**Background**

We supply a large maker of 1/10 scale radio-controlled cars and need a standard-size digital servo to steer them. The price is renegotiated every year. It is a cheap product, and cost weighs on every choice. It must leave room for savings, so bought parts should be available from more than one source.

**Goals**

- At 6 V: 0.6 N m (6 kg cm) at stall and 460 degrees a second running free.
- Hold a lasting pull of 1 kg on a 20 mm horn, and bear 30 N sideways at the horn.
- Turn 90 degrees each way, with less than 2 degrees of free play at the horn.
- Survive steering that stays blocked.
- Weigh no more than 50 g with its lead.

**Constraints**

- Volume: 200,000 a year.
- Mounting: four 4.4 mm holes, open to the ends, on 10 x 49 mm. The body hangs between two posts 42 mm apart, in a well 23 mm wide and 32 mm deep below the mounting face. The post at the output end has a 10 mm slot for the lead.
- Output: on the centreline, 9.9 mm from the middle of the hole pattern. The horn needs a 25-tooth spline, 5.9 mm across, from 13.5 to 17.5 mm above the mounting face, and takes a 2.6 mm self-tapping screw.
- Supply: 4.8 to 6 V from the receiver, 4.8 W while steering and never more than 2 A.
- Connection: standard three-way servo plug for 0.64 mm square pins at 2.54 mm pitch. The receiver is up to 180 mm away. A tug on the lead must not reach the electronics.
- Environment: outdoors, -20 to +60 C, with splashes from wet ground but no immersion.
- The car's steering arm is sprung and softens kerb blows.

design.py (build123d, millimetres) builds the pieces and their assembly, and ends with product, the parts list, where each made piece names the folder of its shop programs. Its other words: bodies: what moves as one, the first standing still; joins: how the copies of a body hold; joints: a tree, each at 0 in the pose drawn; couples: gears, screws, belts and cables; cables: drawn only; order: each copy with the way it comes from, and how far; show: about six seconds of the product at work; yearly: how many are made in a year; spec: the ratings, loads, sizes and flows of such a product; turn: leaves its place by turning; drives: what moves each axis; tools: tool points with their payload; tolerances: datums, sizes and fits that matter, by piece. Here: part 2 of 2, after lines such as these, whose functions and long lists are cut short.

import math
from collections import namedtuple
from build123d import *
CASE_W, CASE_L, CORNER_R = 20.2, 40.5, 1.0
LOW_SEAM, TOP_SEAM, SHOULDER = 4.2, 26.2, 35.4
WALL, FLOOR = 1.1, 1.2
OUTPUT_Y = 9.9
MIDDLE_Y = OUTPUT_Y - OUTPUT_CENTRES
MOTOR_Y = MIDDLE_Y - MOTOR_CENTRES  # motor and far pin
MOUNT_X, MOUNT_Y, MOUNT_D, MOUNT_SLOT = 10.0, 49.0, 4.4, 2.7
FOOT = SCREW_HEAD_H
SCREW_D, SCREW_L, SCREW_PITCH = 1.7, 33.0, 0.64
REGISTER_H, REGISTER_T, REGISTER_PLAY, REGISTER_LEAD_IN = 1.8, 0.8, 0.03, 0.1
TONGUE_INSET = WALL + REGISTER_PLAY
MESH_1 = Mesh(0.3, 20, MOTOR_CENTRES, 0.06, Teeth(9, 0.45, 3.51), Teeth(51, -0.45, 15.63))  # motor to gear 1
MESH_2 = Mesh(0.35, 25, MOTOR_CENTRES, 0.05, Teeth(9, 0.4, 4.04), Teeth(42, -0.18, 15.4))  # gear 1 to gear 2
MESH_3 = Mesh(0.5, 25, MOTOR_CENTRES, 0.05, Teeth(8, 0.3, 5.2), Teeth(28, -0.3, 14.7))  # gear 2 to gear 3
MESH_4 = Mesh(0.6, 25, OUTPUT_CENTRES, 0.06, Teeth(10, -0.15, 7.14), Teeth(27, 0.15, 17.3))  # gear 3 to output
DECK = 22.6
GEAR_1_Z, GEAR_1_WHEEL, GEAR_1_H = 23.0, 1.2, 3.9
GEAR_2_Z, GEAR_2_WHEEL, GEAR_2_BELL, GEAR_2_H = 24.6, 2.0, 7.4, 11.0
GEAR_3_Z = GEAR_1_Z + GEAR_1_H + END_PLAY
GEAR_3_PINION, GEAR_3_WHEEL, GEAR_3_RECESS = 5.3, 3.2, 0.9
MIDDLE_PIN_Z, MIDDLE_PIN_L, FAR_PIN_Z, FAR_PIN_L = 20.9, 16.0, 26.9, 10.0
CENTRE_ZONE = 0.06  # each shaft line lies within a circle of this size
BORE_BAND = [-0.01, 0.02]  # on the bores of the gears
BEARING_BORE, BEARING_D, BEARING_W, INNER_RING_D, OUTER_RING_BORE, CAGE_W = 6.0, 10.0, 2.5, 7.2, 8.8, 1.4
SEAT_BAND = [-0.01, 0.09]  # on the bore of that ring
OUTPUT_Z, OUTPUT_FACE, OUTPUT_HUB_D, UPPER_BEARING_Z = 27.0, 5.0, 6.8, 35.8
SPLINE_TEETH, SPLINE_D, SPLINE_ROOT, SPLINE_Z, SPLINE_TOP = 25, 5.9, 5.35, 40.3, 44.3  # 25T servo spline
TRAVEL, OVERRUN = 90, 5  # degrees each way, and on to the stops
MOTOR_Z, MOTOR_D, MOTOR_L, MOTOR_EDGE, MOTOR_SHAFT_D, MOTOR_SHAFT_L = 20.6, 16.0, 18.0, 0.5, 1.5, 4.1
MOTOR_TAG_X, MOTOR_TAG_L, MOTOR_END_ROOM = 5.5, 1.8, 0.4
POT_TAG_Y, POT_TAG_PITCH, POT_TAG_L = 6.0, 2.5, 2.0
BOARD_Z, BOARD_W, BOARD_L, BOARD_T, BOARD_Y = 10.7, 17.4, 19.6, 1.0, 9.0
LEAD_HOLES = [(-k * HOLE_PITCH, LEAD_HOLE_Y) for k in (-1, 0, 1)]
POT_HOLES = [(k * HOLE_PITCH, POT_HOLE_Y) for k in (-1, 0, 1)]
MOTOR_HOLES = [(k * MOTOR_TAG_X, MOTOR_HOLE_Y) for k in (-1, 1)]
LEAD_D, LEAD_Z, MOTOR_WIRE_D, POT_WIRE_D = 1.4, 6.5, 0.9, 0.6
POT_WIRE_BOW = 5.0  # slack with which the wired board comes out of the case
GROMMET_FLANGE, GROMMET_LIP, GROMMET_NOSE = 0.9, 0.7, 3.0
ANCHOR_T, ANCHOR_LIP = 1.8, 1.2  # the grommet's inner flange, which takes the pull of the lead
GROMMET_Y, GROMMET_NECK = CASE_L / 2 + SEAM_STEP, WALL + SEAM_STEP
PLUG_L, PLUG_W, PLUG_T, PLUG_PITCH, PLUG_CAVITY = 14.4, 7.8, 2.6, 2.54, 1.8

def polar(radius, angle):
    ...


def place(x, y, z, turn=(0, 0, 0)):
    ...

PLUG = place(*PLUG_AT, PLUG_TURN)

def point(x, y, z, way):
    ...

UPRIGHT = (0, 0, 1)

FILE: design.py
WRAP = [
    ((-0.5, 29, 7.5), (-0.8, 0, 0.6)), ((-3, 33.5, 9), (-0.2, -0.2, 1)), ((-8.5, 34.5, 10), UPRIGHT), ((-12, 29.5, 10.5), UPRIGHT),  # loop behind the case
    ((-11.2, 16, 11), UPRIGHT), ((-11.0, 0, 12), UPRIGHT), ((-11.0, -16.5, 14.2), UPRIGHT),
    ((-10.6, -20.3, 15.1), UPRIGHT), ((-8.2, -22.1, 15.9), (0, -0.1, 1)), ((-5.2, -23.1, 16.9), (0, -0.1, 1)), ((-1.5, -23.8, 18.4), UPRIGHT), ((2.0, -24.3, 20.2), UPRIGHT),
    ((6.4, -24.4, 22.4), UPRIGHT), ((10.3, -22.4, 23.5), UPRIGHT), ((11.6, -18, 23.2), UPRIGHT), ((11.4, -12, 22.0), UPRIGHT),
    ((11.2, -4, 21.1), UPRIGHT), ((11.1, 6.5, 20.3), UPRIGHT), ((11.2, 14, 19.8), UPRIGHT), ((11.3, 18.3, 19.6), UPRIGHT), ((9.5, 21.6, 19.5), UPRIGHT),
    ((5, 22.6, 19.5), UPRIGHT), ((-5, 22.6, 19.5), UPRIGHT), ((-10, 21.5, 19.6), UPRIGHT), ((-11.3, 16.5, 19.7), UPRIGHT),
    ((-11.0, 0, 19.9), UPRIGHT), ((-11.6, -16, 20.0), UPRIGHT),
    ((-10, -20.8, 19.9), UPRIGHT), ((-5.2, -21.5, 19.3), UPRIGHT),
]


def lead_core(k):
    """One core from its hole in the board, through the grommet and round the case, to its contact; k is -1, 0 or 1."""
    x, y = LEAD_HOLES[k + 1]
    grommet_in, grommet_out = GROMMET_Y - GROMMET_NECK - ANCHOR_T, GROMMET_Y + GROMMET_FLANGE + GROMMET_NOSE
    inside = [point(x, y, BOARD_Z, (0, 0, -1)), point(-k * LEAD_D, grommet_in, LEAD_Z, (0, 1, 0)), point(-k * LEAD_D, grommet_out, LEAD_Z, (0, 1, 0))]
    in_plug = lambda along, pitch: (PLUG * Pos(along, k * pitch, 0)).position
    spots = [Vector(inside[-1][1]), *[place(*middle).position + Vector(way).normalized() * k * LEAD_D for middle, way in WRAP], in_plug(0, PLUG_PITCH)]
    heading = lambda a, b, c: ((b - a).normalized() * (c - b).length + (c - b).normalized() * (b - a).length).normalized()
    outside = [["case", list(b), list(heading(a, b, c))] for a, b, c in zip(spots, spots[1:], spots[2:])]
    along_plug = list(in_plug(1, 0) - in_plug(0, 0))
    return inside + outside + [["case", list(in_plug(along, PLUG_PITCH)), along_plug] for along in (0, 3.2)]


def motor_wire(x, y):
    tag_z = MOTOR_Z - MOTOR_L - MOTOR_TAG_L + 0.6
    return [point(x, MOTOR_Y + 0.15, tag_z, (0, 1, 0)), point(x, y - 4, tag_z, (0, 1, 0)), point(x, y, tag_z + 4, (0, 0, 1)), point(x, y, BOARD_Z, (0, 0, 1))]


def potentiometer_wire(k):
    """From a tag, in a wide bow over the board, to its hole at the motor end: about 21 mm; k is -1, 0 or 1."""
    (x, y), tag_x, tag_y = POT_HOLES[k + 1], k * POT_TAG_PITCH, OUTPUT_Y + POT_TAG_Y - POT_WIRE_D / 2 - 0.15
    bend, board = 3.1 * POT_WIRE_D, BOARD_Z + BOARD_T
    run, (aside, along) = board + bend, polar(1, math.radians(25))
    return [point(tag_x, tag_y, run + bend, (0, 0, -1)), point(tag_x + bend * aside, tag_y - bend * along, run, (aside, -along, 0)),
            point((tag_x + x) / 2 + POT_WIRE_BOW, (tag_y + y) / 2, run, (0, -1, 0)),
            point(x + bend * aside, y + bend * along, run, (-aside, -along, 0)), point(x, y, board, (0, 0, -1))]


def hinge(name, y, z, **more):
    return {"name": name, "type": "hinge", "on": "case", "moves": name, "at": [0, y, FOOT + z], "axis": [0, 0, 1], **more}


def geared(follows, drive, mesh, pinion, wheel):
    return {"follows": follows, "drive": drive, "ratio": -mesh.wheel.count / mesh.pinion.count, "between": [pinion, wheel]}


def register_faces(inset):
    """A point on each of the register's four sides."""
    return [*[(side * (CASE_W / 2 - inset), 0) for side in (-1, 1)], *[(MOUNT_X / 2, side * (CASE_L / 2 - inset)) for side in (-1, 1)]]


def copies(name, count):
    return [f"{name}-{k + 1}" for k in range(count)]


ABOVE, BELOW = [0, 0, 1], [0, 0, -1]
HORN_SEAT = [0, OUTPUT_Y, FOOT + (SPLINE_Z + SPLINE_TOP) / 2]
GEAR_1_TILT = 24  # degrees at which gear 1 is slid under the bridge
CASE_PLASTIC = {"material": "PA6-GF30", "finish": "#222225 plastic"}
GEAR_WHITE = "#f4f2ec plastic"
GEAR_NYLON = "PA6"
MOTOR = "brushed DC motor 16 x 18, iron core, 6 V 1.6 A stall, 3.7 mNm, 19500 rpm, with varistor ring"
POTENTIOMETER = "servo potentiometer 11 mm, 5 kohm linear, 220 degrees"
BEARING = "ball bearing MR106 6x10x2.5, open, greased"
JR_PLUG = "JR servo lead plug, power and signal connector, 3-way, 2.54 mm pitch, 6 V 3 A"

product = {
    "name": "Standard-size 6 kg cm digital RC servo",
    "yearly": 200000,
    "pieces": {
        "Top cover": {"folder": "top_cover", **CASE_PLASTIC},
        "Middle case": {"folder": "middle_case", **CASE_PLASTIC},
        "Bottom cover": {"folder": "bottom_cover", **CASE_PLASTIC},
        "Label": {"folder": "label", "material": "PET", "finish": "#a3121f plastic"},
        "Motor pinion": {"folder": "motor_pinion", "material": "brass C360", "finish": "brass"},
        "First gear": {"folder": "first_gear", "material": GEAR_NYLON, "finish": GEAR_WHITE},
        "Second gear": {"folder": "second_gear", "material": "acetal (POM)", "finish": GEAR_WHITE},
        "Third gear": {"folder": "third_gear", "material": "PA6-GF30", "finish": GEAR_WHITE},
        "Output gear": {"folder": "output_gear", "material": "acetal (POM)", "finish": GEAR_WHITE},
        "Grommet": {"folder": "grommet", "material": "rubber NBR", "finish": "black rubber"},
        "Control board": {"folder": "control_board", "material": "FR4", "finish": "green plastic"},
        "Motor stator": {"bought": MOTOR, "material": "steel", "finish": "zinc steel", "grams": 10.5},
        "Motor rotor": {"bought": MOTOR, "material": "steel", "finish": "steel", "grams": 5},
        "Potentiometer body": {"bought": POTENTIOMETER, "material": "PBT-GF30", "finish": "black plastic", "grams": 1.0},
        "Potentiometer shaft": {"bought": POTENTIOMETER, "material": "PBT-GF30", "finish": "black plastic", "grams": 0.3},
        "Bearing inner ring": {"bought": BEARING, "material": "bearing steel 100Cr6", "finish": "steel", "grams": 0.22},
        "Bearing outer ring": {"bought": BEARING, "material": "bearing steel 100Cr6", "finish": "steel", "grams": 0.48},
        "Middle gear pin": {"bought": "hardened and ground dowel pin 1.5x16, h6, length within 0.05, chamfers 0.15", "material": "bearing steel 100Cr6", "finish": "steel", "grams": 0.22},
        "Far gear pin": {"bought": "hardened and ground dowel pin 1.5x10, h6, length within 0.05, chamfers 0.15", "material": "bearing steel 100Cr6", "finish": "steel", "grams": 0.14},
        "Case screw": {"bought": "tapping screw for plastics 1.7x33, large flat head 4.5, cross recess", "material": "steel", "finish": "blackened steel", "grams": 0.7,
                       "threads": [{"male": True, "d": SCREW_D, "pitch": -SCREW_PITCH, "from": [0, 0, 0], "to": [0, 0, -SCREW_L]}]},
        "Potentiometer screw": {"bought": "TAPPING 2x6"},
        "Shaft ring": {"bought": "ORING 6x1", "material": "rubber NBR", "finish": "black rubber"},
        "Screw ring": {"bought": "ORING 1.8x0.7", "material": "rubber NBR", "finish": "black rubber"},
        "Case seal": {"bought": "O-ring 34 x 0.6 NBR, 50 Shore A", "material": "rubber NBR", "finish": "black rubber", "grams": 0.04},
        "Plug housing": {"bought": JR_PLUG, "material": "PBT-GF30", "finish": "#26262a plastic", "grams": 0.2},
        "Plug contact": {"bought": JR_PLUG, "material": "phosphor bronze", "finish": "gold", "grams": 0.07},
    },
    "bodies": {
        "case": ["Middle case-1"],
        "output": ["Output gear-1", "Potentiometer shaft-1", "Bearing outer ring-1", "Bearing inner ring-2"],
        "third gear": ["Third gear-1"],
        "second gear": ["Second gear-1"],
        "first gear": ["First gear-1"],
        "rotor": ["Motor rotor-1", "Motor pinion-1"],
    },
    # The bearings' inner rings slide onto their journals and are shut in, so that no press goes through the balls.
    # Teeth, pins and shaft ring carry a film of grease that is not drawn
    "joins": [
        ["Motor pinion-1", "Motor rotor-1", "press"],
        ["Motor stator-1", "Middle case-1", "glue"],
        ["Middle gear pin-1", "Middle case-1", "press"],
        ["Far gear pin-1", "Middle case-1", "press"],
        ["Bearing outer ring-1", "Output gear-1", "press"],
        ["Bearing outer ring-2", "Top cover-1", "press"],
        ["Potentiometer shaft-1", "Output gear-1", "press"],
        ["Label-1", "Top cover-1", "glue"],
    ],
    "joints": [
        hinge("output", OUTPUT_Y, OUTPUT_Z, range=[-TRAVEL, TRAVEL]),  # the controller's range; the lug meets its stops OVERRUN further on
        hinge("third gear", MIDDLE_Y, GEAR_3_Z),
        hinge("second gear", MOTOR_Y, GEAR_2_Z),
        hinge("first gear", MIDDLE_Y, GEAR_1_Z),
        hinge("rotor", MOTOR_Y, MOTOR_Z),
    ],
    "couples": [
        geared("third gear", "output", MESH_4, "Third gear-1", "Output gear-1"),
        geared("second gear", "third gear", MESH_3, "Second gear-1", "Third gear-1"),
        geared("first gear", "second gear", MESH_2, "First gear-1", "Second gear-1"),
        geared("rotor", "first gear", MESH_1, "Motor pinion-1", "First gear-1"),
    ],
    # Through lead, bridge and shunt (0.15 ohm) the motor stalls at 1.54 A and 3.56 mN m; x 250 x 0.68 for four greased meshes = 0.6 N m,
    # a third of it lasting. 19300 rpm / 250 = 0.13 s for 60 degrees. Play at the output: about 1.4 degrees, inside the position loop
    "drives": [{"joint": "output", "by": ["Motor stator-1", "Motor rotor-1"], "rated": 0.2, "peak": 0.6, "speed": 460, "brake": False}],
    # The load is the lasting pull of a link on a 20 mm horn; no horn is fitted, so it stands on the spline
    "tools": [{"on": "Output gear-1", "at": HORN_SEAT, "payload_kg": 1}],
    # Rails: 4.8 to 6 V, 2 A peak, from the receiver by the red and brown cores to J1; 3.3 V, 10 mA, from regulator U2.
    # Motor: H-bridge Q11, Q12, Q21, Q22 (5 A; each leg interlocked, with its own dead time), by two wires from the pads M1.
    # It draws 1.5 A at stall, and no more in a reversal, since U1 first shorts it through both low sides.
    # Potentiometer: 3.3 V, wiper and ground by three wires to the pads RV1, read by controller U1.
    # Command pulse: by the orange core to J1 and U1. There is no holding brake, no fuse and no stop button.
    # Stall: U1 reads the shunt R1, and after 2 s above 0.6 A holds the motor to 0.5 A (0.2 N m, 1 W) until the load or the command eases.
    # U1's position loop and stall timer are loaded through the pads TP1 to TP3, and are not written here
    # The lead is one bonded ribbon, drawn as three cores and as long as its one turn round the case asks, about 240 mm
    "cables": [
        *[{"d": LEAD_D, "finish": f"{colour} plastic", "through": lead_core(k)} for k, colour in ((-1, "#6b2a22"), (0, "#d81e28"), (1, "#f5821f"))],
        *[{"d": MOTOR_WIRE_D, "finish": f"{colour} plastic", "through": motor_wire(*hole)} for hole, colour in zip(MOTOR_HOLES, ("black", "red"))],
        *[{"d": POT_WIRE_D, "finish": f"{colour} plastic", "through": potentiometer_wire(k)} for k, colour in ((-1, "red"), (0, "yellow"), (1, "green"))],
    ],
    "order": [
        {"put": ["Middle case-1"]},
        # Gear 1 goes in with no pinion in its way and settles on its boss; the pressed pins and the bridge then keep it when the case is turned over
        {"put": ["First gear-1"], "turn": {"at": [0, MOTOR_Y + 1.1, FOOT + GEAR_1_Z + GEAR_1_WHEEL], "axis": [1, 0, 0], "angle": GEAR_1_TILT},
         "path": [[0, *polar(3.5, math.radians(GEAR_1_TILT))], [0, 0, 12]]},
        {"put": ["Middle gear pin-1", "Far gear pin-1"], "from": ABOVE, "travel": 16},
        {"group": "motor", "steps": [{"put": ["Motor stator-1", "Motor rotor-1"]}, {"put": ["Motor pinion-1"], "from": ABOVE, "travel": 5}]},
        {"put": ["@motor"], "from": BELOW, "travel": 26},
        {"put": ["Potentiometer body-1", "Potentiometer shaft-1"], "from": BELOW, "travel": 34},
        {"put": ["Potentiometer screw-1"], "from": BELOW, "travel": 22},
        # The bay is still open, so an anvil backs the heel of the potentiometer's shaft while the output gear is pushed on
        {"group": "output gear", "steps": [{"put": ["Output gear-1"]}, {"put": ["Bearing inner ring-1", "Bearing outer ring-1"], "from": BELOW, "travel": 6}]},
        {"put": ["@output gear"], "from": ABOVE, "travel": 12},
        {"put": ["Second gear-1"], "from": ABOVE, "travel": 14},
        {"put": ["Third gear-1"], "from": ABOVE, "travel": 20},
        {"put": ["Case seal-2"], "from": ABOVE, "travel": 22},
        {"group": "top", "steps": [{"put": ["Top cover-1"]}, {"put": ["Shaft ring-1"], "from": BELOW, "travel": 15},
                                   {"put": ["Bearing inner ring-2", "Bearing outer ring-2"], "from": BELOW, "travel": 15}]},
        {"put": ["@top"], "from": ABOVE, "travel": 22},
        # The case now lies on its top cover. All wires are soldered to the board outside the case, and fold in with it
        {"put": ["Control board-1"], "from": BELOW, "travel": 12},
        {"put": ["Grommet-1"], "from": BELOW, "travel": 8},
        {"group": "bottom", "steps": [{"put": ["Bottom cover-1"]}, {"put": ["Case seal-1"], "from": ABOVE, "travel": 10}, {"put": copies("Screw ring", 4), "from": BELOW, "travel": 4}]},
        {"put": ["@bottom"], "from": BELOW, "travel": 12},
        {"put": copies("Case screw", 4), "from": BELOW, "travel": 34},
        {"put": ["Label-1"], "from": ABOVE, "travel": 10},
        # The plug is bought crimped to the lead, which is threaded and soldered with the board; only its wrapping comes last
        {"put": ["Plug housing-1", *copies("Plug contact", 3)], "from": [0, -1, 0], "travel": 12},
    ],
    "show": [
        {"move": {"output": 60}, "seconds": 0.8}, {"move": {"output": -60}, "seconds": 1.2},
        {"move": {"output": TRAVEL}, "seconds": 1.4}, {"move": {"output": -TRAVEL}, "seconds": 1.6}, {"move": {"output": 0}, "seconds": 1},
    ],
    # The moulds of the two pieces that carry the shafts are trimmed to their centres, and the gears' bores are formed by ground core pins
    "tolerances": {
        "Middle case": {
            "datums": [[CASE_W / 2 - 0.3, 0, TOP_SEAM - LOW_SEAM], [0, MIDDLE_Y, DECK - 0.5 - LOW_SEAM], [0, OUTPUT_Y + BEARING_BORE / 2, OUTPUT_Z + 1 - LOW_SEAM]],
            "features": [
                *[{"at": [0, y, z - LOW_SEAM], "position": CENTRE_ZONE} for y, z in ((MIDDLE_Y, DECK - 0.5), (MOTOR_Y, FAR_PIN_Z + 1), (MOTOR_Y, MOTOR_Z + 1))],
                {"at": [0, OUTPUT_Y + BEARING_BORE / 2, OUTPUT_Z + 1 - LOW_SEAM], "position": CENTRE_ZONE},
                *[{"at": [x, y, TOP_SEAM + 1 - LOW_SEAM], "place": REGISTER_PLAY} for x, y in register_faces(TONGUE_INSET)],
            ],
        },
        "Top cover": {
            "datums": [[CASE_W / 2 - 0.2, 0, 0], [0, MIDDLE_Y, MIDDLE_PIN_Z + MIDDLE_PIN_L - 1 - TOP_SEAM], [0, OUTPUT_Y, UPPER_BEARING_Z + 2 - TOP_SEAM]],
            "features": [
                {"at": [0, MOTOR_Y, FAR_PIN_Z + FAR_PIN_L - 0.3 - TOP_SEAM], "position": CENTRE_ZONE},
                {"at": [0, OUTPUT_Y, UPPER_BEARING_Z + 2 - TOP_SEAM], "position": CENTRE_ZONE, "size": SEAT_BAND},
                *[{"at": [x, y, 1], "place": REGISTER_PLAY} for x, y in register_faces(WALL)],
            ],
        },
        "Output gear": {"features": [{"at": [0, 0, 2], "size": SEAT_BAND}]},
        **{name: {"features": [{"at": [0, 0, z], "size": BORE_BAND}]} for name, z in (("First gear", 2), ("Second gear", GEAR_2_BELL), ("Third gear", GEAR_3_PINION))},
    },
    "spec": {
        "grams": 45, "volts": 6, "watts": 4.8, "celsius": [-20, 60], "use": "vehicle, outdoor",
        "loads": [{"joint": "output", "newton_metres": 0.6}, {"on": "Output gear-1", "newtons": 30, "way": [1, 0, 0], "at": HORN_SEAT}],
    },
}
